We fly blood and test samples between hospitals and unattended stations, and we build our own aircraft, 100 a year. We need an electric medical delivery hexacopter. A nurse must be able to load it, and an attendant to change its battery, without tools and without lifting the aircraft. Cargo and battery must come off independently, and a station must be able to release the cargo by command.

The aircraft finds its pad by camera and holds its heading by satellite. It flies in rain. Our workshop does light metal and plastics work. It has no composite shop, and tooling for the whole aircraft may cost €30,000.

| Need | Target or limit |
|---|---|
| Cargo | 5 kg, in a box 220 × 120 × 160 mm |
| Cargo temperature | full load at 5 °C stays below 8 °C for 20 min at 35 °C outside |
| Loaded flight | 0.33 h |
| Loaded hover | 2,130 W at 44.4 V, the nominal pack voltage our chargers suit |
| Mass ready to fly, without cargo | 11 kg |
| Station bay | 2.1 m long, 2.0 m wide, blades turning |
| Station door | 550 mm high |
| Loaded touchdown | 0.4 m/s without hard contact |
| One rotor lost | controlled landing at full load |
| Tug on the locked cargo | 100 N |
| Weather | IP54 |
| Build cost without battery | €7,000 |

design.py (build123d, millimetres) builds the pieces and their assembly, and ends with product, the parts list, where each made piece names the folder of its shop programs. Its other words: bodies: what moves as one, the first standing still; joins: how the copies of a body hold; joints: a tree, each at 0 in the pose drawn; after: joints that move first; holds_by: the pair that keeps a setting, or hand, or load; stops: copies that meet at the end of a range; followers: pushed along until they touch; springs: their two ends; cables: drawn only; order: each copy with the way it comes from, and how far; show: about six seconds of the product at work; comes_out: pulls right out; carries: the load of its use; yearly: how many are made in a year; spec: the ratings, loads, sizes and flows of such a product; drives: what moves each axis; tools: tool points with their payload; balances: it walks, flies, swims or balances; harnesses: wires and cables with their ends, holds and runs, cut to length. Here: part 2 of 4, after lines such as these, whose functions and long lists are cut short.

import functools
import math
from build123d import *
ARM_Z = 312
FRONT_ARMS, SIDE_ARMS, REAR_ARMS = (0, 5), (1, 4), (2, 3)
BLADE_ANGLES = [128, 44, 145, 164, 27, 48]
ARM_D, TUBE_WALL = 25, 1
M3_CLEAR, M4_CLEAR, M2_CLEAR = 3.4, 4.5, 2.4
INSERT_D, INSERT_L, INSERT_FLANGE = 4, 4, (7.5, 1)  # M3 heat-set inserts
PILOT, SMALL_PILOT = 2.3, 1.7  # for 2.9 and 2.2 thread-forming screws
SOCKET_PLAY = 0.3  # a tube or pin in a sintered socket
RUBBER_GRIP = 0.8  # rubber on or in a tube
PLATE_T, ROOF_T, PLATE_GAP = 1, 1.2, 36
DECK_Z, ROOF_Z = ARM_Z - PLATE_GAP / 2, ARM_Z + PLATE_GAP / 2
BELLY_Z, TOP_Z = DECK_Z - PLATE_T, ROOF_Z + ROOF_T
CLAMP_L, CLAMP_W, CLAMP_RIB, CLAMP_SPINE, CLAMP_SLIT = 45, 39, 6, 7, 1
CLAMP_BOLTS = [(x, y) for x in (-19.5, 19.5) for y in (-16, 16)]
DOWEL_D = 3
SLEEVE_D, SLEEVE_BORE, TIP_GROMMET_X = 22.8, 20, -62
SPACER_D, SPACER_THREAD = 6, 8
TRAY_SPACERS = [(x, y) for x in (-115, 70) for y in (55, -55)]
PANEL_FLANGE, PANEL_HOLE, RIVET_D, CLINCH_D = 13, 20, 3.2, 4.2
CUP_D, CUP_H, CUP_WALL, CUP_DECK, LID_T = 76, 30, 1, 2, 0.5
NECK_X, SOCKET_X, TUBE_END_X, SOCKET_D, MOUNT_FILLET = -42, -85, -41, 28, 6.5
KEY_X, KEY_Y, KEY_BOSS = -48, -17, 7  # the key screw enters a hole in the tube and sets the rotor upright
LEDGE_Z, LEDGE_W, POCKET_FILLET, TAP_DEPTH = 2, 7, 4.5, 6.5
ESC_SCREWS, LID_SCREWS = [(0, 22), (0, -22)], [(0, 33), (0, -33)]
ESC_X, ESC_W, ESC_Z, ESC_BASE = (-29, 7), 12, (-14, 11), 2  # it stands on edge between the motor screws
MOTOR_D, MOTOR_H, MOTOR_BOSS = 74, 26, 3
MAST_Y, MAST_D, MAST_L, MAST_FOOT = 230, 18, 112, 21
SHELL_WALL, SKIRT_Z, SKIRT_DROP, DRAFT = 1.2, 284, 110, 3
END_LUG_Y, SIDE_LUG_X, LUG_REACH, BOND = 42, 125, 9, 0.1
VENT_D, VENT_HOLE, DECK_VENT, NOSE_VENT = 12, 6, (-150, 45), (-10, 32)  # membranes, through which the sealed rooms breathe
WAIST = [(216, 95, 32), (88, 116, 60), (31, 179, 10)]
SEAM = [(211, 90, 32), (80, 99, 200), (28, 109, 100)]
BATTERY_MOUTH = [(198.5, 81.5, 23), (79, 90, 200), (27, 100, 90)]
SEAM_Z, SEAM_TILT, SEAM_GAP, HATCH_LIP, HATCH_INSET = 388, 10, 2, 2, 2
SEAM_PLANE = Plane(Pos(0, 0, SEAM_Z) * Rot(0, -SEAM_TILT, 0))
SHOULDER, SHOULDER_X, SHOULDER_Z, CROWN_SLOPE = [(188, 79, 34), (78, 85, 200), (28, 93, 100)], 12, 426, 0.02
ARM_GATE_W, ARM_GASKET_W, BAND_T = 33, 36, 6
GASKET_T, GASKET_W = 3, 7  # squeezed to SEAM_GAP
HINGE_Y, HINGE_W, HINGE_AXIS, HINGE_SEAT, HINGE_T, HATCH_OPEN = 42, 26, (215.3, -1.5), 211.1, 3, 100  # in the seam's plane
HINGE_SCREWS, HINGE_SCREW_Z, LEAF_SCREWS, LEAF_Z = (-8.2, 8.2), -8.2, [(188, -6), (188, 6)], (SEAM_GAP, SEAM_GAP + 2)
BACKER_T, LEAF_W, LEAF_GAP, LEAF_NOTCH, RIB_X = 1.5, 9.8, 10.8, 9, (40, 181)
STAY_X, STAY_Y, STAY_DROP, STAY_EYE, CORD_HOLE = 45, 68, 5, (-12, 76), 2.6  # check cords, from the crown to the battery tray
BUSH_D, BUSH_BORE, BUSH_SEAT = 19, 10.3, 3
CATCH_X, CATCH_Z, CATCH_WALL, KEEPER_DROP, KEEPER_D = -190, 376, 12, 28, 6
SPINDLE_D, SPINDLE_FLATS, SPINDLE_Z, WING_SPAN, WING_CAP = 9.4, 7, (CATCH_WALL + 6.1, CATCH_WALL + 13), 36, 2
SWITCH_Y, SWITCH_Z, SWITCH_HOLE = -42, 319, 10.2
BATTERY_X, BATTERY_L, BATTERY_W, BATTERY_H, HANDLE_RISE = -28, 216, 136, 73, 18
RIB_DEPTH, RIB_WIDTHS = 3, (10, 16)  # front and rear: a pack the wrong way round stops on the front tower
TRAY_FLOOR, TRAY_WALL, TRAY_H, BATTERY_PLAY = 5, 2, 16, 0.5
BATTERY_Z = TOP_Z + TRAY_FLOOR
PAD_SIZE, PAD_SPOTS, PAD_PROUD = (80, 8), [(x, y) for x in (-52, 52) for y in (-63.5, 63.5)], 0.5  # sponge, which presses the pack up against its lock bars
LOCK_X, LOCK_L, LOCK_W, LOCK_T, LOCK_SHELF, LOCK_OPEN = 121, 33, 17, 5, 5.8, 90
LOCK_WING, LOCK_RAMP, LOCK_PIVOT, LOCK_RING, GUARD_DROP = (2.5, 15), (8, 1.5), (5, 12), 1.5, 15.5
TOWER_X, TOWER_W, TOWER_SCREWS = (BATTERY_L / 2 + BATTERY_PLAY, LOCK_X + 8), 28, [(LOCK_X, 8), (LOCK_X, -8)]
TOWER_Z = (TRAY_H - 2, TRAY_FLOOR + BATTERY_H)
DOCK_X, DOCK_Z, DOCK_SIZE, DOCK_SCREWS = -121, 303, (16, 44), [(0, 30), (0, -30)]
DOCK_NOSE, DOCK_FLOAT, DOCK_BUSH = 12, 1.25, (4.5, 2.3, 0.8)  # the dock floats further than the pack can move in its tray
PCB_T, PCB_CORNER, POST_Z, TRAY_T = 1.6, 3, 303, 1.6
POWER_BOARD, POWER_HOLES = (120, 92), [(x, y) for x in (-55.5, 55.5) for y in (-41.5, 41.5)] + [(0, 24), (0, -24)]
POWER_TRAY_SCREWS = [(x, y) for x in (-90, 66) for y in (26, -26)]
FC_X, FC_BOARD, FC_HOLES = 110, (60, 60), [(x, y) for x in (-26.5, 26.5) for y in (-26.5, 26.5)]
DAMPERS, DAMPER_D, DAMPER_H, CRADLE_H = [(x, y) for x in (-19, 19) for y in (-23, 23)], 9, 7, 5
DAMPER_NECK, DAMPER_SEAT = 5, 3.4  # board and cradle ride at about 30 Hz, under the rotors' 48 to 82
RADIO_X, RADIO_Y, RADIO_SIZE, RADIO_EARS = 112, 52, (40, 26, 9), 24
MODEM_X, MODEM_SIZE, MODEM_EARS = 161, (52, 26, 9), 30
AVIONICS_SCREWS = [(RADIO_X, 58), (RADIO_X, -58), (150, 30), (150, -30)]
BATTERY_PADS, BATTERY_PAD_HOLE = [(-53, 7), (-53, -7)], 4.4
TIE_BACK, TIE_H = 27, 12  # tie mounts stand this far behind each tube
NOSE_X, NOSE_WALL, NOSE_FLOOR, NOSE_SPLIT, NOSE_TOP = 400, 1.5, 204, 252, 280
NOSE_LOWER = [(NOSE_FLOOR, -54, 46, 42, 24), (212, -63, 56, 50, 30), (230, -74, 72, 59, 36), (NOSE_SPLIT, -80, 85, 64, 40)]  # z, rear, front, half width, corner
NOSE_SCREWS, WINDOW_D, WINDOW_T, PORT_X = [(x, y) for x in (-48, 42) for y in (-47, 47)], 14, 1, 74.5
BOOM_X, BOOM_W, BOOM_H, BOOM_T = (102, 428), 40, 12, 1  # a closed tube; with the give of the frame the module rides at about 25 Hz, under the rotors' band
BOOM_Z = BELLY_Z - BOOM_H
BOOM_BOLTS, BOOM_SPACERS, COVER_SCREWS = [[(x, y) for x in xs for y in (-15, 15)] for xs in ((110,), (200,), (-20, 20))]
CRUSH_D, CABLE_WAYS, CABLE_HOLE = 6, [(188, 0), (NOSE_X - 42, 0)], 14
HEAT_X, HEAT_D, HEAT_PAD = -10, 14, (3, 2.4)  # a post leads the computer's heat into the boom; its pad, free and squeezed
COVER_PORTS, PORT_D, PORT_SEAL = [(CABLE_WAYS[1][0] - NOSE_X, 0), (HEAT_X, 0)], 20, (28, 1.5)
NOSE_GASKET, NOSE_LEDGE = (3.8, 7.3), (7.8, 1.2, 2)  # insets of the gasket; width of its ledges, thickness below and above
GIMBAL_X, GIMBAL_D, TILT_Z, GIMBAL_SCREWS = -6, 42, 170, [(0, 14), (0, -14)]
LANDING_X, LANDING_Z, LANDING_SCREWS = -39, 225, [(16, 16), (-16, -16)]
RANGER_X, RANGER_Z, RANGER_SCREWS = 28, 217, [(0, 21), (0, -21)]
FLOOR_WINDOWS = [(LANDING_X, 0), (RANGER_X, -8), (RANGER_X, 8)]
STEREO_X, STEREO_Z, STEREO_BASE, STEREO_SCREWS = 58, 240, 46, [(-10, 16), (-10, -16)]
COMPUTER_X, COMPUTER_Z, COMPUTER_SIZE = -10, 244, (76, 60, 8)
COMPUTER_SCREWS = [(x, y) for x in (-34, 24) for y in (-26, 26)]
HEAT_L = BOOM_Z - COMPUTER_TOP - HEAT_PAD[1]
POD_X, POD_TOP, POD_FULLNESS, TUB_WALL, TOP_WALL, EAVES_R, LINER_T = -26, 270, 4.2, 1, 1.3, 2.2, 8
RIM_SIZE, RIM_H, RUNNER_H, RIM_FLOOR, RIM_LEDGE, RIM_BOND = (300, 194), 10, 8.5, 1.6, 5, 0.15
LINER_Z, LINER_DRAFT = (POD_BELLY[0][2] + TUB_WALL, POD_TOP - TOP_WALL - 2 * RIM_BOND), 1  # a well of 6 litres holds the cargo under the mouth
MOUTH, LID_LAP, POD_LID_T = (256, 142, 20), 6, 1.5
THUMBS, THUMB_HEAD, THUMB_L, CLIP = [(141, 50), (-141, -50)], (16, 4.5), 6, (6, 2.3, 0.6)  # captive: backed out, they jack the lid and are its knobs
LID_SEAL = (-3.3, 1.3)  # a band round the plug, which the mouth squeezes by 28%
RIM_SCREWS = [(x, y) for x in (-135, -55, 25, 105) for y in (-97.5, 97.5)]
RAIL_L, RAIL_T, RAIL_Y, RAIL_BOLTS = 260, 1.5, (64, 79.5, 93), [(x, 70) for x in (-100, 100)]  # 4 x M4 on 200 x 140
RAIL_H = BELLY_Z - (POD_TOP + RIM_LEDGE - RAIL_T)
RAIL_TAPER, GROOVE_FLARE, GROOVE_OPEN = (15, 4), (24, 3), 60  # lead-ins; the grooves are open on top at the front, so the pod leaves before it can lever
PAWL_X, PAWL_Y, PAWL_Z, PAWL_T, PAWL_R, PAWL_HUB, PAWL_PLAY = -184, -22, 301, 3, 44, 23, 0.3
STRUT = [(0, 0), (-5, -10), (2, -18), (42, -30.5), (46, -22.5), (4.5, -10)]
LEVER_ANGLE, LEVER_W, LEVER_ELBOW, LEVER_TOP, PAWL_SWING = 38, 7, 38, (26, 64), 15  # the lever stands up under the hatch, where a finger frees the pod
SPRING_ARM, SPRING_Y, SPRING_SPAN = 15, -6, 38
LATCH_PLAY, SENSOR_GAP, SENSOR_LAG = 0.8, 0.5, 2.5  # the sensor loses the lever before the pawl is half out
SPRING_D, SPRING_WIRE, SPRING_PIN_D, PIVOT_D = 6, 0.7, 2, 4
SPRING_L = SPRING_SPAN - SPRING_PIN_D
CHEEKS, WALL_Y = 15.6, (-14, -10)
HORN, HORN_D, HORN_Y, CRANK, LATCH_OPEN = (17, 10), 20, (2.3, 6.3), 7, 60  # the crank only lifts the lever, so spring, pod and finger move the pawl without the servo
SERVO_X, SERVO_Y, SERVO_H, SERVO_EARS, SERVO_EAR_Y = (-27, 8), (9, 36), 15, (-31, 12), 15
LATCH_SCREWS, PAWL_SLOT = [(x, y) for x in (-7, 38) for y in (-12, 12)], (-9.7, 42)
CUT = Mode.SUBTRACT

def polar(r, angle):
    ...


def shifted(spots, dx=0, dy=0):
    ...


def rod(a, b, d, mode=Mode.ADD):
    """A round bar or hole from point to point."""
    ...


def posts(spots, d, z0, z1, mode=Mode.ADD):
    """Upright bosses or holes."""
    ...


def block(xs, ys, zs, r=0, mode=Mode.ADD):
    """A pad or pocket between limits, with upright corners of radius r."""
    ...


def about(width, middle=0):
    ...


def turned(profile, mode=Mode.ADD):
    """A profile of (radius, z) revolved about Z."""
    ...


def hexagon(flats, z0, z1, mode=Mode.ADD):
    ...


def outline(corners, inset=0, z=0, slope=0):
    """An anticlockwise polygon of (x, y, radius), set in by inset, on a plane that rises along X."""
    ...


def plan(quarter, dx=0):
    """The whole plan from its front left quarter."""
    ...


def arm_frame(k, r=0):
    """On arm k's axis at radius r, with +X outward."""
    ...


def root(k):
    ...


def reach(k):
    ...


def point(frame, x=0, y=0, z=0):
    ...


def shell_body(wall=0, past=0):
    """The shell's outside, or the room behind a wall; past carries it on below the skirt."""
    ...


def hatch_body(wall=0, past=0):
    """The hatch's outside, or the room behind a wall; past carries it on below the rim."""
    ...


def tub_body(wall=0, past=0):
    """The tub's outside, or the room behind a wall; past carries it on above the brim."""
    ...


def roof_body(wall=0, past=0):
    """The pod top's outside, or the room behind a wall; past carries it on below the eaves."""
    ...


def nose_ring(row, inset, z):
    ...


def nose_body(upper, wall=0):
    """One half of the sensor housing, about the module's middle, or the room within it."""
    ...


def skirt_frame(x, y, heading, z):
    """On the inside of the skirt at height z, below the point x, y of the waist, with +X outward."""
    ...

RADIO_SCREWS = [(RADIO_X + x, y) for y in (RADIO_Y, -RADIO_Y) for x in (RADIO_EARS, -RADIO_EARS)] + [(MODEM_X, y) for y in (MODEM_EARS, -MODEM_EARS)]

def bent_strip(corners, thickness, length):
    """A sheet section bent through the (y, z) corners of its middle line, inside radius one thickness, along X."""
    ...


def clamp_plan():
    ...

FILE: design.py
def make_root_clamp():
    """One half, about the arm's axis; the upper half is the same piece turned over."""
    with BuildPart() as p:
        extrude(Plane.XY.offset(-PLATE_GAP / 2) * clamp_plan(), (PLATE_GAP - CLAMP_SLIT) / 2)
        rod((-CLAMP_L, 0, 0), (CLAMP_L, 0, 0), ARM_D, CUT)
        posts(CLAMP_BOLTS, M3_CLEAR, -PLATE_GAP, 0, CUT)
        posts([(0, 0)], DOWEL_D - 0.02, -PLATE_GAP, 0, CUT)
    return p.part


def make_spacer():
    with BuildPart() as p:
        posts([(0, 0)], SPACER_D, 0, PLATE_GAP)
        for end, into in ((0, 1), (PLATE_GAP, -1)):
            rod((0, 0, end), (0, 0, end + into * SPACER_THREAD), 3, CUT)
            rod((0, 0, end), (0, 0, end + into * (SPACER_THREAD + 2)), 2.5, CUT)
    return p.part


def tube_sleeve(hole_at):
    with BuildPart() as p:
        posts([(0, 0)], SLEEVE_D, 0, CLAMP_L)
        posts([(0, 0)], SLEEVE_BORE, 0, CLAMP_L, CUT)
        rod((0, 0, hole_at), (SLEEVE_D, 0, hole_at), M3_CLEAR, CUT)
    return p.part


def make_root_sleeve():
    return tube_sleeve(CLAMP_L / 2)


def make_tip_sleeve():
    return tube_sleeve(CLAMP_L + KEY_X - TUBE_END_X)


def make_tube_grommet():
    r = (SLEEVE_BORE + RUBBER_GRIP) / 2
    with BuildPart() as p:
        turned([(9.5, -2), (12, -2), (12, 0), (r, 0), (r, 7), (9.5, 8), (9, 8), (9, -1.5)])
    return p.part


def make_tip_grommet():
    """It grips the arm's harness, and keeps the rain in the motor mount out of the tube."""
    r = (SLEEVE_BORE + RUBBER_GRIP) / 2
    with BuildPart() as p:
        turned([(3, -2), (r - 1, -2), (r, -1), (r, 2), (8, 2), (8, 0), (5, 0), (5, 2), (3, 2)])
    return p.part


def make_arm_gasket():
    """Seen along the arm; the shell's gate squeezes it by 27%."""
    with BuildPart() as p:
        with BuildSketch():
            SlotCenterPoint((0, -PLATE_GAP / 2), (0, 0), ARM_GASKET_W)
            with Locations((0, BELLY_Z - ARM_Z)):
                Rectangle(2 * ARM_GATE_W, 2 * PLATE_GAP, align=(Align.CENTER, Align.MAX), mode=CUT)
            Circle(ARM_D / 2 + 0.05, mode=CUT)
        extrude(amount=BAND_T)
    return p.part


def grommet(hole, bore, flange, grip):
    """Z = 0 on the wall's near face."""
    r, inner, outer = hole / 2, bore / 2, flange / 2
    with BuildPart() as p:
        turned([(inner, 1.2), (outer, 1.2), (outer, 0), (r, 0), (r, -grip), (outer, -grip), (outer, -grip - 1.2), (inner, -grip - 1.2)])
    return p.part


def make_deck_grommet():
    return grommet(CABLE_HOLE, 11, 18, PLATE_T + BOOM_T)


def make_hood_grommet():
    return grommet(CABLE_HOLE, 11, 18, BOOM_T)


def make_tie_mount():
    with BuildPart() as p:
        block(about(14), about(14), (0, 2), 2)
        block(about(9), about(6), (0, TIE_H))
        block(about(4), about(6), (TIE_H - 4, TIE_H - 1.5), mode=CUT)
    return p.part


def make_mount_lid():
    with BuildPart() as p:
        posts([(0, 0)], CUP_D - 1, 0, LID_T)
        posts(LID_SCREWS, M3_CLEAR, 0, LID_T, CUT)
        posts([(0, 0)], 2, 0, LID_T, CUT)  # drain
    return p.part


def make_speed_controller():
    """Z = 0 where its ears lie on the mount's ledges."""
    with BuildPart() as p:
        block(ESC_X, about(ESC_W), [z - LEDGE_Z for z in ESC_Z], 1)
        block(about(9), about(51), (-ESC_BASE, 0), 3)
        posts(ESC_SCREWS, M3_CLEAR, -ESC_BASE, 0, CUT)
    return p.part


# ======== Shell and hatch
HINGES = [SEAM_PLANE.location * Pos(0, y, 0) for y in (HINGE_Y, -HINGE_Y)]
CATCH = Pos(CATCH_X, 0, CATCH_Z) * Rot(0, -90, 0)
SWITCH = skirt_frame(-WAIST[0][0], SWITCH_Y, 180, SWITCH_Z) * Rot(0, 90 - DRAFT, 0) * Pos(0, 0, -0.05)


def arm_gate():
    """An arm's way through the skirt, seen along the arm."""
    with BuildSketch() as s:
        SlotCenterPoint((0, -PLATE_GAP / 2), (0, 0), ARM_GATE_W)
    return s.sketch


def boom_gate(grow=0):
    with BuildSketch() as s:
        with Locations((0, BELLY_Z + SEAM_GAP + grow)):
            RectangleRounded(BOOM_W + 2 + 2 * grow, 16, 3.5 + grow, align=(Align.CENTER, Align.MAX))
    return s.sketch


def make_shell():
    with BuildPart() as p:
        add(shell_body())
        add(shell_body(SHELL_WALL, 1), mode=CUT)
        extrude(Face(outline(plan(BATTERY_MOUTH), z=ROOF_Z)), SHOULDER_Z - ROOF_Z, (0, 0, 1), mode=CUT)
        for k in range(6):
            extrude(arm_frame(k, root(k) + CLAMP_L) * (Plane.YZ * arm_gate()), 10, mode=CUT)
        extrude(Plane.YZ.offset(WAIST[0][0]) * boom_gate(), 10, mode=CUT)
        with Locations(*HINGES):
            for y in HINGE_SCREWS:
                rod((HINGE_SEAT - 3, y, HINGE_SCREW_Z), (HINGE_SEAT + 1, y, HINGE_SCREW_Z), M3_CLEAR, CUT)
        with Locations(SWITCH):
            posts([(0, 0)], SWITCH_HOLE, -1, 3, CUT)
    return p.part


def make_shell_lug():
    with BuildPart() as p:
        block((-LUG_REACH, 0), about(9), (0, 8))
        posts([(-LUG_REACH, 0)], 9, 0, 8)
        block((-3, 0), about(20), (0, 16))
        with Locations(Rot(0, -DRAFT, 0)):
            block((-BOND, 5), about(30), (-5, 20), mode=CUT)
        posts([(-LUG_REACH, 0)], INSERT_D, 0, 8, CUT)
    return p.part


def make_hinge_backer():
    with BuildPart() as p:
        block(about(10), about(HINGE_W), (0, BACKER_T), 2)
        posts([(0, y) for y in HINGE_SCREWS], M3_CLEAR, 0, BACKER_T, CUT)
    return p.part


def make_catch_keeper():
    tail, z = -WAIST[0][0] - 2, CATCH_Z - KEEPER_DROP
    with BuildPart() as p:
        block((tail, tail + 16), about(28), (z - 48, z + 1))
        add(shell_body(SHELL_WALL + 2.5), mode=CUT)
        rod((tail, 0, z), (CATCH_X + 10, 0, z), KEEPER_D)
        with BuildSketch(Plane.XZ):
            Polygon((tail, z - 48), (tail + 4, z - 48), (tail + 13, z - 16), (CATCH_X + 3, z - 3), (CATCH_X + 3, z), (tail, z), align=None)
        extrude(amount=1.5, both=True)
        add(shell_body(SHELL_WALL + BOND), mode=Mode.INTERSECT)
    return p.part


def leaf_gate():
    """A hinge leaf's way out of the hatch, seen square to the seam."""
    with BuildSketch() as s:
        with Locations((HINGE_SEAT, 0)):
            RectangleRounded(2 * LEAF_NOTCH, LEAF_GAP, 2)
    return s.sketch


def make_hatch():
    with BuildPart() as p:
        add(hatch_body())
        add(hatch_body(SHELL_WALL, 1), mode=CUT)
        for hinge in HINGES:
            extrude(hinge * leaf_gate(), 14, mode=CUT)
        with Locations(CATCH):
            posts([(0, 0)], BUSH_D, -5, CATCH_WALL + 5, CUT)
    return p.part


def make_hinge_bar():
    x = LEAF_SCREWS[0][0]
    with BuildPart() as p:
        with Locations(*HINGES):
            block((x + 12, HINGE_SEAT), about(LEAF_W + 5), (SEAM_GAP, 30))  # cheeks, which come down on the gasket
            block((x, HINGE_SEAT), about(LEAF_W + SOCKET_PLAY), (0, LEAF_Z[1]), mode=CUT)
            block((x, x + 12), about(LEAF_W + 5), (LEAF_Z[1], 30))
            block(about(10, x), about(22), (LEAF_Z[1], 30), 4)
            posts(LEAF_SCREWS, INSERT_D, LEAF_Z[1], 30, CUT)
        with Locations(SEAM_PLANE):
            block(about(8, x), about(2 * HINGE_Y - 18), (LEAF_Z[1] + 4, 30))
        for y in (HINGE_Y, -HINGE_Y):  # ribs carry the hinges' moment into the crown
            with BuildSketch(Plane.XZ.offset(y)):
                Polygon((RIB_X[0], SHOULDER_Z + 6), (RIB_X[1], SHOULDER_Z - 2), (RIB_X[1], SHOULDER_Z + 20), (RIB_X[0], SHOULDER_Z + 20), align=None)
            extrude(amount=3, both=True)
        add(hatch_body(SHELL_WALL + BOND), mode=Mode.INTERSECT)
        with Locations(*HINGES):  # tongues, which close the hatch's notches over the leaves
            block((HINGE_SEAT - LEAF_NOTCH + BOND, HINGE_SEAT - 3.6), about(LEAF_GAP - 2 * BOND), (LEAF_Z[1], LEAF_Z[1] + 4.5), 2 - BOND)
    return p.part


def make_stay_lug():
    """Z = 0 on the face that is bonded under the crown."""
    with BuildPart() as p:
        block(about(24), (-14, 2), (-1.5, 0), 2)
        block(about(10), about(4), (-STAY_DROP, 0))
        rod((0, -2, -STAY_DROP), (0, 2, -STAY_DROP), 10)
        rod((0, -2, -STAY_DROP), (0, 2, -STAY_DROP), CORD_HOLE, CUT)
    return p.part


def make_catch_bush():
    with BuildPart() as p:
        with Locations(CATCH):
            posts([(0, 0)], BUSH_D + 7, -BUSH_SEAT, CATCH_WALL + 5)
        add(hatch_body(SHELL_WALL + BOND), mode=Mode.INTERSECT)
        with Locations(CATCH):
            posts([(0, 0)], BUSH_D - 2 * BOND, -BUSH_SEAT, CATCH_WALL)
            posts([(0, 0)], BUSH_BORE, 0, CATCH_WALL, CUT)
            posts([(0, 0)], 16.4, -BUSH_SEAT, 0, CUT)
    return p.part


def make_hatch_gasket():
    with BuildPart() as p:
        extrude(Face(outline(plan(SEAM)), [outline(plan(SEAM), GASKET_W)]), GASKET_T, (0, 0, 1))
    return p.part


def knuckle(y0, y1, d, mode=Mode.ADD):
    rod((HINGE_AXIS[0], y0, HINGE_AXIS[1]), (HINGE_AXIS[0], y1, HINGE_AXIS[1]), d, mode)


def make_hinge_body():
    with BuildPart() as p:
        with BuildSketch(Plane.YZ.offset(HINGE_SEAT)):
            Polygon((-11.5, -13), (11.5, -13), (HINGE_W / 2, HINGE_AXIS[1]), (-HINGE_W / 2, HINGE_AXIS[1]), align=None)
        extrude(amount=HINGE_T)
        knuckle(*about(HINGE_W), 7)
        block((HINGE_SEAT, HINGE_SEAT + 10), about(10), about(7.6, HINGE_AXIS[1]), mode=CUT)
        knuckle(-11, 11, 3, CUT)
        for y in HINGE_SCREWS:
            rod((HINGE_SEAT, y, HINGE_SCREW_Z), (HINGE_SEAT + HINGE_T, y, HINGE_SCREW_Z), 3.2, CUT)
    return p.part


def make_hinge_leaf():
    x, z = HINGE_AXIS
    with BuildPart() as p:
        knuckle(*about(LEAF_W), 7)
        knuckle(-10.9, 10.9, 2.95)
        block((LEAF_SCREWS[0][0], x + 1), about(LEAF_W), LEAF_Z)
        block((x - 2.5, x + 1), about(LEAF_W), (z, LEAF_Z[1]))
        block(about(10, LEAF_SCREWS[0][0]), about(22), LEAF_Z, 3)
        with Locations(Pos(x, 0, z) * Rot(0, -HATCH_OPEN, 0)):  # heel, which meets the body when the hatch is open
            block((HINGE_SEAT + HINGE_T - x, 1.5), about(LEAF_W), (-6.5, 0))
        posts(LEAF_SCREWS, M3_CLEAR, *LEAF_Z, CUT)
    return p.part


def make_catch_body():
    """Z points out of the hatch from its inner face."""
    with BuildPart() as p:
        turned([(3, -5), (8, -5), (8, 0), (5, 0), (5, CATCH_WALL + 6), (3, CATCH_WALL + 6)])
    return p.part


def spindle_end(play=0):
    with BuildSketch(Plane.XY.offset(SPINDLE_Z[0])) as s:
        Circle((SPINDLE_D + play) / 2)
        Rectangle(2 * SPINDLE_D, SPINDLE_FLATS + play, mode=Mode.INTERSECT)
    return s.sketch


def make_catch_hook():
    """-X points down to the keeper."""
    under, throw = KEEPER_DROP + KEEPER_D / 2 + 0.05, 3.5
    with BuildPart() as p:
        with BuildSketch(Plane.XY.offset(-7.1)):
            Circle(under + 5)
            with Locations((0, -throw)):  # a ramp of 7 degrees, which draws the hatch down
                Circle(math.hypot(KEEPER_DROP, throw) + under - KEEPER_DROP, mode=CUT)
            with Locations((-under, -4)):
                Rectangle(20, 26, mode=Mode.INTERSECT)
            Polygon((-under - 3, 9), (-under - 3, 3.05), (-18, 3.05), (0, -6), (6, 0), (0, 9), align=None)
        extrude(amount=2)
        posts([(0, 0)], 5.94, -6, SPINDLE_Z[0])
        extrude(spindle_end(), SPINDLE_Z[1] - SPINDLE_Z[0])
        posts([(0, 0)], 3, SPINDLE_Z[1] - 6, SPINDLE_Z[1], CUT)
    return p.part


def make_catch_wing():
    foot, top = SPINDLE_Z[0] + 0.5, SPINDLE_Z[1] + WING_CAP
    with BuildPart() as p:
        posts([(0, 0)], 15, foot, top)
        block(about(WING_SPAN), about(4), (foot, top), 1.5)
        extrude(spindle_end(SOCKET_PLAY), SPINDLE_Z[1] - SPINDLE_Z[0], mode=CUT)
        posts([(0, 0)], M3_CLEAR, foot, top, CUT)
    return p.part


def make_safety_switch():
    """Z points out of the shell from its inner face."""
    with BuildPart() as p:
        turned([(0, -12), (6.5, -12), (6.5, 0), (5, 0), (5, 8), (3.5, 8), (3.5, 11), (3, 11.5), (0, 11.5)])
    return p.part


# ======== Battery
def make_battery():
    with BuildPart() as p:
        block(about(BATTERY_L), about(BATTERY_W), (0, BATTERY_H), 8)
        fillet(p.edges().group_by(Axis.Z)[-1], 2)
        for s, width in zip((1, -1), RIB_WIDTHS):
            block((0, s * (BATTERY_L / 2 + RIB_DEPTH)), about(width), (0, BATTERY_H - 4), 1)
        block(about(90), about(60), (BATTERY_H - 12, BATTERY_H), 8, CUT)
        with BuildSketch(Plane.XZ):  # handle, with 26 mm under it
            with BuildLine():
                FilletPolyline(*[(x, BATTERY_H + z) for x, z in ((-48, -2), (-48, HANDLE_RISE - 2), (48, HANDLE_RISE - 2), (48, -2))], radius=10)
            trace(line_width=4)
        extrude(amount=7, both=True)
        block(about(DOCK_SIZE[0] + 0.4, DOCK_X - BATTERY_X), about(DOCK_SIZE[1] + 0.4), (0, DOCK_NOSE + 2), 3, CUT)
    return p.part


def make_battery_dock():
    with BuildPart() as p:
        block(about(DOCK_SIZE[0]), about(DOCK_SIZE[1]), (0, BATTERY_Z + DOCK_NOSE / 2 - DOCK_Z), 3)
        extrude(p.faces().sort_by(Axis.Z)[-1], DOCK_NOSE / 2, taper=22)  # lead-in
        block(about(13), about(2 * DOCK_SCREWS[0][1] + 13), (0, 2), 4)
        posts(DOCK_SCREWS, DOCK_BUSH[0] + 2 * DOCK_FLOAT, 0, 2, CUT)
    return p.part


def make_dock_bush():
    d, length, flange = DOCK_BUSH
    with BuildPart() as p:
        turned([(1.6, 0), (d / 2, 0), (d / 2, length), (5.5, length), (5.5, length + flange), (1.6, length + flange)])
    return p.part


def make_battery_pad():
    with BuildPart() as p:
        block(about(PAD_SIZE[0]), about(PAD_SIZE[1]), (0, GASKET_T), 1)
    return p.part


def rib_groove(width):
    block((0, TOWER_X[0] + RIB_DEPTH), about(width + BATTERY_PLAY), (TRAY_FLOOR - PAD_PROUD, TOWER_Z[1]), mode=CUT)


def make_battery_tray():
    length, width = BATTERY_L + 2 * BATTERY_PLAY, BATTERY_W + 2 * BATTERY_PLAY
    screws = shifted(TRAY_SPACERS, -BATTERY_X)
    with BuildPart() as p:
        block(about(length + 2 * TRAY_WALL), about(width + 2 * TRAY_WALL), (0, TRAY_H), 10)
        block(about(length), about(width), (TRAY_FLOOR - SEAM_GAP, TRAY_H), 8, CUT)
        block((-80, 91), about(width - 20), (0, TRAY_FLOOR), 12, CUT)
        block(about(length - 8), about(90), (0, TRAY_FLOOR), 4, CUT)
        with PolarLocations(0, 2):  # seats of the towers, on box beams that take the locks' pull to the screws
            block((TOWER_X[0], LOCK_X), about(width - 16), (0, TRAY_H))
            block((TOWER_X[0] + 1.3, LOCK_X - 1.3), about(width - 16), (1.3, TRAY_H - 1.3), mode=CUT)
            block((TOWER_X[0], TOWER_X[1] + TRAY_WALL), about(TOWER_W + 2 * TRAY_WALL), (0, TRAY_H))
            block((TOWER_X[0], TOWER_X[1] + 0.3), about(TOWER_W + 0.6), TOWER_Z, mode=CUT)
            block((TOWER_X[0] - 4, TOWER_X[0]), about(80), (0, TRAY_FLOOR - PAD_PROUD))  # the pack lands here when its pads give
            rib_groove(RIB_WIDTHS[1])
            posts(TOWER_SCREWS, M3_CLEAR, 0, TRAY_H, CUT)
            block((TOWER_X[0] + RIB_DEPTH + TRAY_WALL, TOWER_X[1]), about(TOWER_W), (0, TOWER_Z[0] - 3), 2, CUT)
        for s in (1, -1):  # eyes for the hatch's check cords
            block(about(12, STAY_EYE[0]), (s * (width / 2 + 1), s * (STAY_EYE[1] + 4)), (TRAY_H - 6, TRAY_H))
            posts([(STAY_EYE[0], s * STAY_EYE[1])], CORD_HOLE, 0, TRAY_H, CUT)
        posts(screws, M3_CLEAR, 0, TRAY_FLOOR, CUT)
        posts(screws, 7, TRAY_WALL, TRAY_FLOOR, CUT)
    return p.part


def tower(rib):
    foot, top = TOWER_Z
    with BuildPart() as p:
        block(TOWER_X, about(TOWER_W), TOWER_Z)
        block((TOWER_X[0] + RIB_DEPTH + TRAY_WALL, TOWER_X[1]), about(TOWER_W - 2 * TRAY_WALL), (foot + 7, top - LOCK_SHELF), mode=CUT)
        rib_groove(rib)
        chamfer([e for e in p.edges().group_by(Axis.Z)[-1] if e.center().X < LOCK_X - 5], 1)  # lead-in
        block((LOCK_X - 10, LOCK_X - 5), (LOCK_W / 2, TOWER_W / 2), (top, top + 3.5))  # the bar's stop, shut
        block((TOWER_X[1], LOCK_X + 12), (-TOWER_W / 2, -7), (top - LOCK_SHELF, top))
        block((LOCK_X + LOCK_W / 2, LOCK_X + 12), (-TOWER_W / 2, -7), (top, top + 3.5))  # and open
        posts([(LOCK_X, 0)], LOCK_PIVOT[0] + SOCKET_PLAY, top - LOCK_SHELF, top, CUT)
        posts(TOWER_SCREWS, PILOT, foot, foot + 7, CUT)
    return p.part


def make_key_tower():
    return tower(RIB_WIDTHS[0])


def make_guide_tower():
    return tower(RIB_WIDTHS[1])


def make_lock_bar():
    """It lies along -X over the pack, and opens anticlockwise."""
    edge = LOCK_W / 2
    with BuildPart() as p:
        posts([(0, 0)], LOCK_W, 0, LOCK_T)
        block((8 - LOCK_L, 0), about(LOCK_W), (0, LOCK_T))
        block((-LOCK_L, 0), (-edge, LOCK_WING[0] - edge), (LOCK_RAMP[1], LOCK_WING[1]))
        fillet(p.edges().filter_by(Axis.Y).group_by(Axis.Z)[-1], 3)
        with BuildSketch(Plane.YZ.offset(-LOCK_L)):  # ramp, which presses the pack down on its pads
            Polygon((edge - LOCK_RAMP[0], 0), (edge, 0), (edge, LOCK_RAMP[1]), align=None)
        extrude(amount=LOCK_L - edge, mode=CUT)
        posts([(0, 0)], LOCK_PIVOT[0] + SOCKET_PLAY, 0, LOCK_T, CUT)
    return p.part


def make_lock_screw():
    d, shoulder = LOCK_PIVOT
    with BuildPart() as p:
        turned([(0, -shoulder - 7), (2, -shoulder - 7), (2, -shoulder), (d / 2, -shoulder), (d / 2, 0), (4.5, 0), (4.5, 3.6), (4.1, 4), (0, 4)])
        hexagon(2.5, 1.5, 4, CUT)
    return p.part


def make_lock_guard():
    """Bonded under the hatch, over a lock's pivot: its blade flanks the wing of a shut bar, and lands on that of an open one."""
    blade = -LOCK_W / 2 - 1.5
    with BuildPart() as p:
        block((-LOCK_L, 3), about(16, blade - 3), (-1.5, 0), 2)
        block((-LOCK_L, LOCK_W / 2 + 1), (blade - 2, blade), (-GUARD_DROP, -1))
        for x in (6 - LOCK_L, 0):
            with BuildSketch(Plane.YZ.offset(x)):
                Polygon((blade - 10, -1), (blade - 1, -GUARD_DROP), (blade - 1, -1), align=None)
            extrude(amount=0.8, both=True)
    return p.part


# ======== Boards and radios
def tray_posts(spots, height=POST_Z - DECK_Z):
    posts(spots, 7, 0, height)
    posts(spots, PILOT, 0, height, CUT)


def make_power_tray():
    with BuildPart() as p:
        block((-61, 72), about(94), (0, TRAY_T), 5)
        block((DOCK_X - 7, 0), about(64), (0, TRAY_T), 5)
        for x in about(11, DOCK_X):  # the dock slides on these ribs
            block(about(2, x), about(DOCK_SIZE[1]), (0, DOCK_Z - DECK_Z))
        for xs, width in (((-110, -64), 40), ((-48, -7), 70), ((7, 48), 70)):
            block(xs, about(width), (0, TRAY_T), 6, CUT)
        tray_posts(POWER_HOLES + POWER_TRAY_SCREWS + shifted(DOCK_SCREWS, DOCK_X))
    return p.part


def make_avionics_tray():
    with BuildPart() as p:
        block(about(64, RADIO_X), about(126), (0, TRAY_T), 5)
        block((RADIO_X, MODEM_X + 10), about(72), (0, TRAY_T), 5)
        block(about(22, FC_X), about(92), (0, TRAY_T), 6, CUT)
        block((MODEM_X - 20, MODEM_X + 4), about(46), (0, TRAY_T), 6, CUT)
        posts(shifted(DAMPERS, FC_X), DAMPER_D + 3, 0, DAMPER_SEAT)
        posts(shifted(DAMPERS, FC_X), DAMPER_D, 0, DAMPER_SEAT - TRAY_T, CUT)
        posts(shifted(DAMPERS, FC_X), DAMPER_NECK, 0, DAMPER_SEAT, CUT)
        tray_posts(RADIO_SCREWS + AVIONICS_SCREWS)
    return p.part


def make_damper():
    """A hollow ball, buttoned into tray and cradle; Z = 0 at its middle."""
    r, neck, h = DAMPER_D / 2, DAMPER_NECK / 2, DAMPER_H / 2
    half = [(r, 1), (neck + 0.5, h - 0.8), (neck + 1.2, h - 0.8), (neck + 1.2, h), (neck, h), (neck, h + TRAY_T), (neck + 0.8, h + TRAY_T), (neck, h + TRAY_T + 1.2), (1.5, h + TRAY_T + 1.2), (1.5, h), (r - 0.5, 0.8)]
    with BuildPart() as p:
        turned(half + [(x, -z) for x, z in half[::-1]])
    return p.part


def make_controller_cradle():
    with BuildPart() as p:
        block(about(FC_BOARD[0]), about(FC_BOARD[1]), (0, TRAY_T), 3)
        block(about(44), about(32), (0, TRAY_T), 6, CUT)
        posts(FC_HOLES, 5.2, 0, CRADLE_H)
        posts(FC_HOLES, SMALL_PILOT, 0, CRADLE_H, CUT)
        posts(DAMPERS, DAMPER_NECK, 0, TRAY_T, CUT)
    return p.part


def bare_board(size, *holes):
    with BuildPart() as p:
        block(about(size[0]), about(size[1]), (0, PCB_T), PCB_CORNER)
        for spots, d in holes:
            posts(spots, d, 0, PCB_T, CUT)
    return p.part


def make_power_board():
    return bare_board(POWER_BOARD, (POWER_HOLES, 3.2), (BATTERY_PADS, BATTERY_PAD_HOLE))


def make_flight_controller():
    return bare_board(FC_BOARD, (FC_HOLES, 2.7))


def cased_module(size, ears):
    with BuildPart() as p:
        block(about(size[0]), about(size[1]), (0, size[2]), 2)
        chamfer(p.edges().group_by(Axis.Z)[-1], 0.8)
        block(about(2 * ears + 8), about(9), (0, 2), 3)
        posts([(ears, 0), (-ears, 0)], M3_CLEAR, 0, 2, CUT)
    return p.part


# ======== Sensor module
COVER_BOLTS = shifted(COVER_SCREWS + [(HEAT_X, 0)], NOSE_X)
BOOM_HOLES = {1: [(BOOM_BOLTS + BOOM_SPACERS, M3_CLEAR), (COVER_BOLTS, CRUSH_D + BOND), (CABLE_WAYS[:1], CABLE_HOLE)],  # in the upper wall
              -1: [(BOOM_BOLTS + BOOM_SPACERS, CRUSH_D + BOND), (COVER_BOLTS, M3_CLEAR), (CABLE_WAYS[1:], CABLE_HOLE)]}  # and in the lower


def make_nose_boom():
    """Z = 0 on its axis. Each screw clamps one wall through a bonded sleeve that closes the hole in the other."""
    with BuildPart() as p:
        block(BOOM_X, about(BOOM_W), about(BOOM_H))
        block(BOOM_X, about(BOOM_W - 2 * BOOM_T), about(BOOM_H - 2 * BOOM_T), mode=CUT)
        for side, holes in BOOM_HOLES.items():
            for spots, d in holes:
                posts(spots, d, *sorted((0, side * BOOM_H)), CUT)
    return p.part


def make_boom_plug():
    """+X points out of the tube from its end."""
    with BuildPart() as p:
        block((0, 1.5), about(BOOM_W), about(BOOM_H))
        block((-4, 0), about(BOOM_W - 2 * BOOM_T - BOND), about(BOOM_H - 2 * BOOM_T - BOND))
        block((-4, 0), about(BOOM_W - 5), about(BOOM_H - 5), mode=CUT)
    return p.part


def make_heat_post():
    with BuildPart() as p:
        posts([(0, 0)], HEAT_D, 0, HEAT_L)
        posts([(0, 0)], 3, HEAT_L - SPACER_THREAD, HEAT_L, CUT)
        posts([(0, 0)], 2.5, HEAT_L - SPACER_THREAD - 2, HEAT_L, CUT)
    return p.part


SENSOR_SEATS = [(shifted(LANDING_SCREWS, LANDING_X), LANDING_Z), (shifted(RANGER_SCREWS, RANGER_X), RANGER_Z),
                (shifted(STEREO_SCREWS, STEREO_X), STEREO_Z - 6), (shifted(COMPUTER_SCREWS, COMPUTER_X), COMPUTER_Z)]


def nose_band(outer, inner, z, thickness):
    """A flat band along the housing's split line, between two insets."""
    extrude(Face(nose_ring(NOSE_LOWER[-1], outer, z), [nose_ring(NOSE_LOWER[-1], inner, z)]), thickness, (0, 0, 1))


def make_nose_gasket():
    with BuildPart() as p:
        nose_band(*NOSE_GASKET, 0, GASKET_T)
    return p.part


def make_sensor_housing():
    with BuildPart() as bosses:
        nose_band(0, NOSE_LEDGE[0], NOSE_SPLIT - SEAM_GAP - NOSE_LEDGE[1], NOSE_LEDGE[1])
        for spots, z in SENSOR_SEATS:
            posts(spots, 5.5, NOSE_FLOOR, z)
        posts(NOSE_SCREWS, 10, NOSE_FLOOR, NOSE_SPLIT - 0.5)
        for y in about(STEREO_BASE):
            rod((PORT_X - 1.5, y, STEREO_Z), (PORT_X + 15, y, STEREO_Z), WINDOW_D + 3)
        add(nose_body(False, NOSE_WALL / 2), mode=Mode.INTERSECT)
    with BuildPart() as p:
        add(nose_body(False))
        add(nose_body(False, NOSE_WALL), mode=CUT)
        add(bosses.part)
        floor = NOSE_FLOOR, NOSE_FLOOR + NOSE_WALL
        for spots, z in SENSOR_SEATS:
            posts(spots, SMALL_PILOT, z - 6, z, CUT)
        posts(NOSE_SCREWS, 6.4, NOSE_FLOOR - 1, NOSE_SPLIT - 4.5, CUT)
        posts(NOSE_SCREWS, 3.6, NOSE_SPLIT - 5, NOSE_SPLIT, CUT)
        posts(NOSE_SCREWS, 7.8, NOSE_SPLIT - 2, NOSE_SPLIT, CUT)
        for y in about(STEREO_BASE):
            rod((PORT_X - 2, y, STEREO_Z), (PORT_X, y, STEREO_Z), WINDOW_D - 4, CUT)
            rod((PORT_X, y, STEREO_Z), (PORT_X + 15, y, STEREO_Z), WINDOW_D + 0.4, CUT)
        posts(FLOOR_WINDOWS, WINDOW_D - 4, *floor, CUT)
        posts([(GIMBAL_X, 0)], 11, *floor, CUT)
        posts(shifted(GIMBAL_SCREWS, GIMBAL_X), M3_CLEAR, *floor, CUT)
        posts([NOSE_VENT], VENT_HOLE, *floor, CUT)
    return p.part


def make_sensor_cover():
    with BuildPart() as bosses:
        posts(NOSE_SCREWS, 7, NOSE_SPLIT + 1, NOSE_TOP)
        add(nose_body(True, NOSE_WALL / 2), mode=Mode.INTERSECT)
        posts(NOSE_SCREWS, 7, NOSE_SPLIT - 2, NOSE_SPLIT + 1)
        nose_band(NOSE_WALL, NOSE_LEDGE[0], NOSE_SPLIT, NOSE_LEDGE[2])
    with BuildPart() as p:
        add(nose_body(True))
        add(nose_body(True, NOSE_WALL), mode=CUT)
        add(bosses.part)
        posts(NOSE_SCREWS, PILOT, NOSE_SPLIT - 2, NOSE_SPLIT + 7, CUT)
        posts(COVER_SCREWS, 8, BOOM_Z - 7, BOOM_Z)
        posts(COVER_SCREWS, INSERT_D, BOOM_Z - 5.5, BOOM_Z, CUT)
        posts(COVER_PORTS, PORT_D, NOSE_TOP - 3, NOSE_TOP, CUT)
    return p.part


def make_thermal_pad():
    with BuildPart() as p:
        posts([(0, 0)], HEAT_D, 0, HEAT_PAD[0])
    return p.part


def make_port_gasket():
    return ring(PORT_SEAL[0], PORT_D, 0, PORT_SEAL[1])


def make_window():
    with BuildPart() as p:
        posts([(0, 0)], WINDOW_D, 0, WINDOW_T)
    return p.part


def make_landing_camera():
    with BuildPart() as p:
        block(about(38), about(38), (0, PCB_T), 2)
        block(about(17), about(17), (-7, 5), 1)
        posts([(0, 0)], 12, -13, 0)  # M12 x 0.5 lens
        posts([(0, 0)], 14, -17.5, -13)
        posts(LANDING_SCREWS, M2_CLEAR, 0, PCB_T, CUT)
    return p.part


def make_rangefinder():
    with BuildPart() as p:
        block(about(18), about(34), (-6, 5), 3)
        block(about(7), about(49), (0, PCB_T), 3)
        posts(shifted(FLOOR_WINDOWS[1:], -RANGER_X), 10.4, -10, 0)
        posts(RANGER_SCREWS, M2_CLEAR, 0, PCB_T, CUT)
    return p.part


def make_stereo_camera():
    with BuildPart() as p:
        block(about(12), about(STEREO_BASE + 14), about(12), 2)
        block((-14, 0), about(40), (-6, PCB_T - 6), 2)
        for y in about(STEREO_BASE):
            rod((0, y, 0), (14, y, 0), 9)
        posts(STEREO_SCREWS, M2_CLEAR, -6, 0, CUT)
    return p.part


def make_vision_computer():
    length, width, height = COMPUTER_SIZE
    with BuildPart() as p:
        block(about(length), about(width), (0, PCB_T), 3)
        block(about(length), about(44), (0, height))
        block((-28, 18), about(width), (0, height))
        posts(COMPUTER_SCREWS, M2_CLEAR, 0, PCB_T, CUT)
    return p.part

# ======== Pod
def make_pod_tub():
    with BuildPart() as p:
        add(tub_body())
        add(tub_body(TUB_WALL, 0.5), mode=CUT)
    return p.part


def mouth(z0, z1, grow=0, dx=0, mode=CUT):
    block(about(MOUTH[0] + 2 * grow, dx), about(MOUTH[1] + 2 * grow), (z0, z1), MOUTH[2] + grow, mode)


def make_pod_top():
    with BuildPart() as p:
        add(roof_body())
        add(roof_body(TOP_WALL, 0.5), mode=CUT)
        mouth(POD_TOP - 3, POD_TOP + 1, dx=-POD_X)
        posts(shifted(RIM_SCREWS, -POD_X), M3_CLEAR, POD_TOP - 3, POD_TOP + 1, CUT)
    return p.part


def liner_body(wall=0):
    """The well's outside, or the room behind a wall."""
    grow, (floor, brim) = LINER_T - wall, LINER_Z
    with BuildPart() as p:
        with BuildSketch(Plane.XY.offset(brim)):
            RectangleRounded(MOUTH[0] + 2 * grow, MOUTH[1] + 2 * grow, MOUTH[2] + grow)
        extrude(amount=floor + wall - brim, taper=LINER_DRAFT)
    return p.part


def make_pod_liner():
    """Bonded to floor and top, so that the rest of the pod is a closed jacket of still air."""
    outside, room = liner_body(), liner_body(LINER_T)
    with BuildPart() as p:
        add(outside)
        add(room, mode=CUT)
    return p.part


def make_pod_rim():
    (length, width), (run, spread) = RIM_SIZE, GROOVE_FLARE
    front, lid_end, wall, bed = length / 2, MOUTH[0] / 2 + LID_LAP, RAIL_Y[2] + 0.6, RIM_LEDGE - RAIL_T - 0.5
    with BuildPart() as runner:  # closed at the rear as the end stop
        with BuildSketch():
            Polygon((-front, RAIL_Y[1] + 3.5), (front, RAIL_Y[1] + 3.5), (front, width / 2 + spread), (front - run, width / 2), (-front, width / 2), align=None)
        extrude(amount=RUNNER_H)
        posts([spot for spot in RIM_SCREWS if spot[1] > 0], 7.6, 0, RIM_H)
        block((-RAIL_L / 2, front), (0, wall), (bed, RIM_LEDGE), mode=CUT)
        with BuildSketch(Plane.XY.offset(bed)):
            Polygon((front - GROOVE_OPEN, 0), (front, 0), (front, wall + spread), (front - run, wall), (front - GROOVE_OPEN, wall), align=None)
        extrude(amount=RIM_H, mode=CUT)
        with BuildSketch(Plane.XZ):  # lead-ins, under the lip and onto the bed
            Polygon((front - GROOVE_OPEN - 8, RIM_LEDGE), (front - GROOVE_OPEN, RIM_LEDGE), (front - GROOVE_OPEN, RUNNER_H - 1), align=None)
            Polygon((front - 8, bed), (front, RIM_FLOOR), (front, bed), align=None)
        extrude(amount=-wall, mode=CUT)
    with BuildPart() as p:
        block(about(length), about(width), (0, RIM_FLOOR))
        mouth(0, RIM_LEDGE, LID_LAP, mode=Mode.ADD)
        posts(THUMBS, 13, 0, RIM_LEDGE)
        add([runner.part, runner.part.mirror(Plane.XZ)])
        block((-front, -lid_end), about(width), (0, RIM_LEDGE))  # this beam takes the pawl's push to the runners
        block((front - 2, front), about(2 * RAIL_Y[1] - 20), (0, RIM_LEDGE))
        for y, rib in ((-50, 2), (PAWL_Y, 6), (-PAWL_Y, 2)):  # the pawl slides off along the wide rib
            block((lid_end, front), about(rib, y), (0, RIM_LEDGE))
        with BuildSketch(Plane.XZ.offset(-PAWL_Y)):  # striker; its ramp takes the pawl over from the lid
            Polygon((-front, 0), (-lid_end, 0), (-lid_end, RIM_LEDGE), (-lid_end - 0.6, RIM_LEDGE), (-lid_end - 0.6, RIM_LEDGE + POD_LID_T + 0.5), (7 - front, RIM_H), (-front, RIM_H), align=None)
        extrude(amount=8, both=True)
        across((PAWL_X, PAWL_Z - POD_TOP), 2 * (PAWL_R + LATCH_PLAY), *about(16, PAWL_Y), CUT)
        mouth(0, RIM_H)
        chamfer([e for e in p.edges(Select.LAST) if abs(e.center().Z - RIM_LEDGE) < 0.01], 1.5)  # lead-in for the lid's seal
        posts(THUMBS, INSERT_D, 0, RIM_H, CUT)
        posts(THUMBS, CLIP[0] + 1, INSERT_L, RIM_H, CUT)
        posts(RIM_SCREWS, PILOT, 0, RIM_H, CUT)
    return p.part


def make_pod_lid():
    with BuildPart() as p:
        mouth(0, POD_LID_T, LID_LAP, mode=Mode.ADD)
        with PolarLocations(0, 2):
            block((0, THUMBS[0][0] + 7), about(36, THUMBS[0][1]), (0, POD_LID_T), 10)
        posts(THUMBS, M3_CLEAR, 0, POD_LID_T, CUT)
    return p.part


def make_thumb_screw():
    (head, height), neck, groove = THUMB_HEAD, CLIP[1] / 2, -POD_LID_T - 0.2
    with BuildPart() as p:
        turned([(0, -THUMB_L), (1.2, -THUMB_L), (1.5, 0.3 - THUMB_L), (1.5, groove - CLIP[2] - 0.05), (neck, groove - CLIP[2] - 0.05), (neck, groove), (1.5, groove), (1.5, 0),
                (head / 2 - 3, 0), (head / 2, 1.5), (head / 2, height), (0, height)])
    return p.part


def make_thumb_clip():
    outside, groove, thickness = CLIP
    with BuildPart() as p:
        posts([(0, 0)], outside, 0, thickness)
        posts([(0, 0)], groove, 0, thickness, CUT)
        block((0, outside), about(0.85 * groove), (0, thickness), mode=CUT)
    return p.part


def make_lid_plug():
    with BuildPart() as p:
        mouth(0, LINER_T, LID_SEAL[0], mode=Mode.ADD)
    return p.part


def make_lid_gasket():
    with BuildPart() as p:
        mouth(0, BAND_T, LID_SEAL[1], mode=Mode.ADD)
        mouth(0, BAND_T, LID_SEAL[0])
    return p.part


def rail_tapers(edge):
    """The corners cut off a rail's lower flange, whose edge lies at Y = edge."""
    run, depth = RAIL_TAPER
    with BuildSketch() as s:
        Polygon((0, edge - depth), (run, edge), (0, edge), align=None)
        Polygon((RAIL_L, edge - depth), (RAIL_L, edge), (RAIL_L - run, edge), align=None)
    return s.sketch


def make_pod_rail():
    """Z = 0 under the upper flange."""
    inner, web, outer = RAIL_Y
    top, low = RAIL_T / 2, 1.5 * RAIL_T - RAIL_H
    strip = bent_strip([(inner, top), (web + top, top), (web + top, low), (outer, low)], RAIL_T, RAIL_L)
    with BuildPart() as p:
        add(strip)
        posts(shifted(RAIL_BOLTS, RAIL_L / 2), M4_CLEAR, 0, RAIL_T, CUT)
        extrude(rail_tapers(outer), RAIL_H, (0, 0, -1), mode=CUT)
    return p.part


# ======== Pod latch, about the pawl's pivot
SPRING_PIN = (0, SPRING_ARM)
ANCHOR_PIN = (SPRING_PIN[0] + SPRING_SPAN, SPRING_PIN[1])
ELBOW, SENSOR_SPOT = polar(LEVER_ELBOW, LEVER_ANGLE), polar(LEVER_ELBOW, LEVER_ANGLE - SENSOR_LAG)
PAWL_HOLES = [((0, 0), PIVOT_D + 0.1), (SPRING_PIN, SPRING_PIN_D - 0.02)]
SERVO_SCREWS = [(HORN[0] + x, HORN[1]) for x in SERVO_EARS]


def across(spot, d, y0, y1, mode=Mode.ADD):
    rod((spot[0], y0, spot[1]), (spot[0], y1, spot[1]), d, mode)


def pawl_profile():
    """The strut ends in an arc about the pivot, so the pod's push does not turn it."""
    with BuildSketch() as s:
        Polygon(*STRUT, align=None)
        Circle(PAWL_R, mode=Mode.INTERSECT)
        Circle(PAWL_HUB / 2)
        for a, b in (((0, 0), SPRING_PIN), ((0, 0), ELBOW), (ELBOW, LEVER_TOP)):
            SlotCenterPoint((Vector(a) + Vector(b)) / 2, b, LEVER_W)
    return s.sketch


def make_latch_pawl():
    with BuildPart() as p:
        extrude(Plane.XZ * pawl_profile(), PAWL_T / 2, both=True)
        for spot, d in PAWL_HOLES:
            across(spot, d, *about(PAWL_T), CUT)
    return p.part


def make_latch_bracket():
    """Two cheeks carry the pivot pin, and close round the pawl's hub as a greased labyrinth."""
    floor, slot = DECK_Z - PAWL_Z, about(PAWL_T + 2 * PAWL_PLAY)
    with BuildPart() as p:
        block((-12, PAWL_SLOT[1] + 3), about(32), (floor, floor + 2), 3)
        block((-12, 19), about(CHEEKS), (floor, 8))
        across(HORN, HORN_D + 1.5, slot[1], CHEEKS, CUT)
        block(about(HORN_D + 1.5, HORN[0]), (slot[1], CHEEKS), (4, 8), mode=CUT)
        across((0, 0), PAWL_HUB + 2 * PAWL_PLAY, *slot, CUT)
        block((-12, 0), slot, (floor, 8), mode=CUT)
        block((0, PAWL_HUB / 2 + PAWL_PLAY), slot, (0, 8), mode=CUT)
        with Locations(Rot(0, -LEVER_ANGLE, 0)):  # the lever rests on this slope
            block((0, PAWL_R), slot, (-LEVER_W / 2, PAWL_R), mode=CUT)
        block((SENSOR_SPOT[0] - 5, ANCHOR_PIN[0] + 4), WALL_Y, (floor, ANCHOR_PIN[1] + 4))
        block(about(10, SENSOR_SPOT[0]), (WALL_Y[0] - 2, WALL_Y[1]), (floor, SENSOR_SPOT[1] + 4.5))
        for x, z in SERVO_SCREWS:
            block(about(7, x), (SERVO_Y[0], SERVO_EAR_Y), (floor, z + 4))
            across((x, z), SMALL_PILOT, SERVO_Y[0], SERVO_EAR_Y, CUT)
        block([x for x, _ in SERVO_SCREWS], (SERVO_Y[0], SERVO_EAR_Y), (floor, floor + 4))
        posts(LATCH_SCREWS, 7, floor, floor + 9)
        posts(LATCH_SCREWS, PILOT, floor, floor + 9, CUT)
        across((0, 0), PIVOT_D + SOCKET_PLAY, WALL_Y[0] - 2, CHEEKS / 2, CUT)
        for spot, d in ((ANCHOR_PIN, SPRING_PIN_D), (SENSOR_SPOT, 4)):
            across(spot, d + SOCKET_PLAY, WALL_Y[0] - 2, WALL_Y[1], CUT)
    return p.part


def make_servo_case():
    with BuildPart() as p:
        block(SERVO_X, SERVO_Y, about(SERVO_H))
        fillet(p.edges().filter_by(Axis.Y), 1.5)
        block((SERVO_EARS[0] - 3, SERVO_EARS[1] + 3), (SERVO_EAR_Y, SERVO_EAR_Y + PCB_T), about(SERVO_H - 4))
        for x in SERVO_EARS:
            across((x, 0), M2_CLEAR, *SERVO_Y, CUT)
        across((0, 0), 5, SERVO_Y[0], SERVO_Y[0] + 8, CUT)
    return p.part


def make_servo_horn():
    with BuildPart() as p:
        across((0, 0), HORN_D, *HORN_Y)
        across((0, 0), 8, HORN_Y[1], SERVO_Y[0] - 0.1)
        across((0, 0), 4.96, HORN_Y[1], SERVO_Y[0] + 7.9)
        across((CRANK, 0), 3, *HORN_Y, CUT)
    return p.part


def make_spring_pin():
    r = SPRING_PIN_D / 2
    with BuildPart() as p:
        turned([(0, 0), (r - 0.2, 0), (r, 0.2), (r, 7.1), (0.6, 7.3), (0.6, 8.2), (r, 8.4), (r, 10), (0, 10)])
    return p.part


def make_latch_spring():
    with BuildPart() as p:
        posts([(0, 0)], SPRING_D, 0, SPRING_L)
        posts([(0, 0)], SPRING_D - 2 * SPRING_WIRE, 0, SPRING_L, CUT)
    return p.part


# ======== Standard parts
def screw(kind, d, length):
    """The origin is under the head, and the shank points to -Z."""
    r = d / 2
    shank = [(0, -length), (0.76 * r, -length), (r, 0.12 * d - length), (r, 0)]
    with BuildPart() as p:
        if kind == "ISO4762":
            head = {2: 1.9, 3: 2.75}[d]
            turned(shank + [(head, 0), (head, 0.9 * d), (head - 0.25, d), (0, d)])
            hexagon(d - 0.5, 0.45 * d, d, CUT)
        elif kind == "ISO7380":
            turned(shank + [(1.9 * r, 0), (1.9 * r, 0.08 * d), (1.55 * r, 0.34 * d), (0.85 * r, 0.55 * d), (0, 0.55 * d)])
            hexagon(r + 0.5, 0.2 * d, d, CUT)
        else:  # thread-forming pan head
            turned([(0, -length), (0.2 * r, -length), (r, 0.8 * d - length), (r, 0), (1.9 * r, 0), (1.9 * r, 0.48 * d), (1.24 * r, 0.83 * d), (0, 0.83 * d)])
            with PolarLocations(0, 2, angular_range=180):
                block(about(d), about(0.22 * d), (0.4 * d, d), mode=CUT)
    return p.part


def nut(d, flats, height, collar=0):
    with BuildPart() as p:
        hexagon(flats, 0, height)
        if collar:
            turned([(0, height), (0.47 * flats, height), (0.4 * flats, collar), (0, collar)])
        posts([(0, 0)], d, 0, max(height, collar), CUT)
    return p.part


def ring(outside, bore, z0, z1):
    with BuildPart() as p:
        posts([(0, 0)], outside, z0, z1)
        posts([(0, 0)], bore, z0, z1, CUT)
    return p.part


def o_ring(bore, cord):
    with BuildPart() as p:
        Torus((bore + cord) / 2, cord / 2)
    return p.part


def rivet(d, grip):
    head = [(d / 2, 0), (0.875 * d, 0), (0.7 * d, 0.33 * d), (0.38 * d, 0.53 * d), (0, 0.6 * d)]
    with BuildPart() as p:
        turned(head + [(r, -grip - z) for r, z in head[::-1]])
    return p.part


def clinch_nut():
    with BuildPart() as p:
        turned([(1.5, -0.9), (CLINCH_D / 2, -0.9), (CLINCH_D / 2, 0), (3.15, 0), (3.15, 1.5), (1.5, 1.5)])
    return p.part


def pin(d, length):
    with BuildPart() as p:
        posts([(0, 0)], d, 0, length)
        chamfer(p.edges().filter_by(GeomType.CIRCLE), d / 10)
    return p.part


# ======== Where each copy stands
OVER, TO_X, UPRIGHT, TO_Y, FROM_Y = Rot(180, 0, 0), Rot(0, 90, 0), Rot(0, -90, 0), Rot(-90, 0, 0), Rot(90, 0, 0)
SIDES = [Rot(0, 0, 0), Rot(0, 0, 180)]
ROOTS = [arm_frame(k, root(k)) for k in range(6)]
MOUNTS = [arm_frame(k, reach(k)) for k in range(6)]
MOTORS = [m * Pos(0, 0, CUP_H / 2) for m in MOUNTS]
ROTORS = [Pos(point(m)) * Rot(0, 0, angle) for m, angle in zip(MOTORS, BLADE_ANGLES)]
HUBS = [r * Pos(0, 0, MOTOR_H + MOTOR_BOSS) for r in ROTORS]
MASTS = [arm_frame(k, MAST_Y) for k in SIDE_ARMS]
ROD_ARMS = FRONT_ARMS + SIDE_ARMS
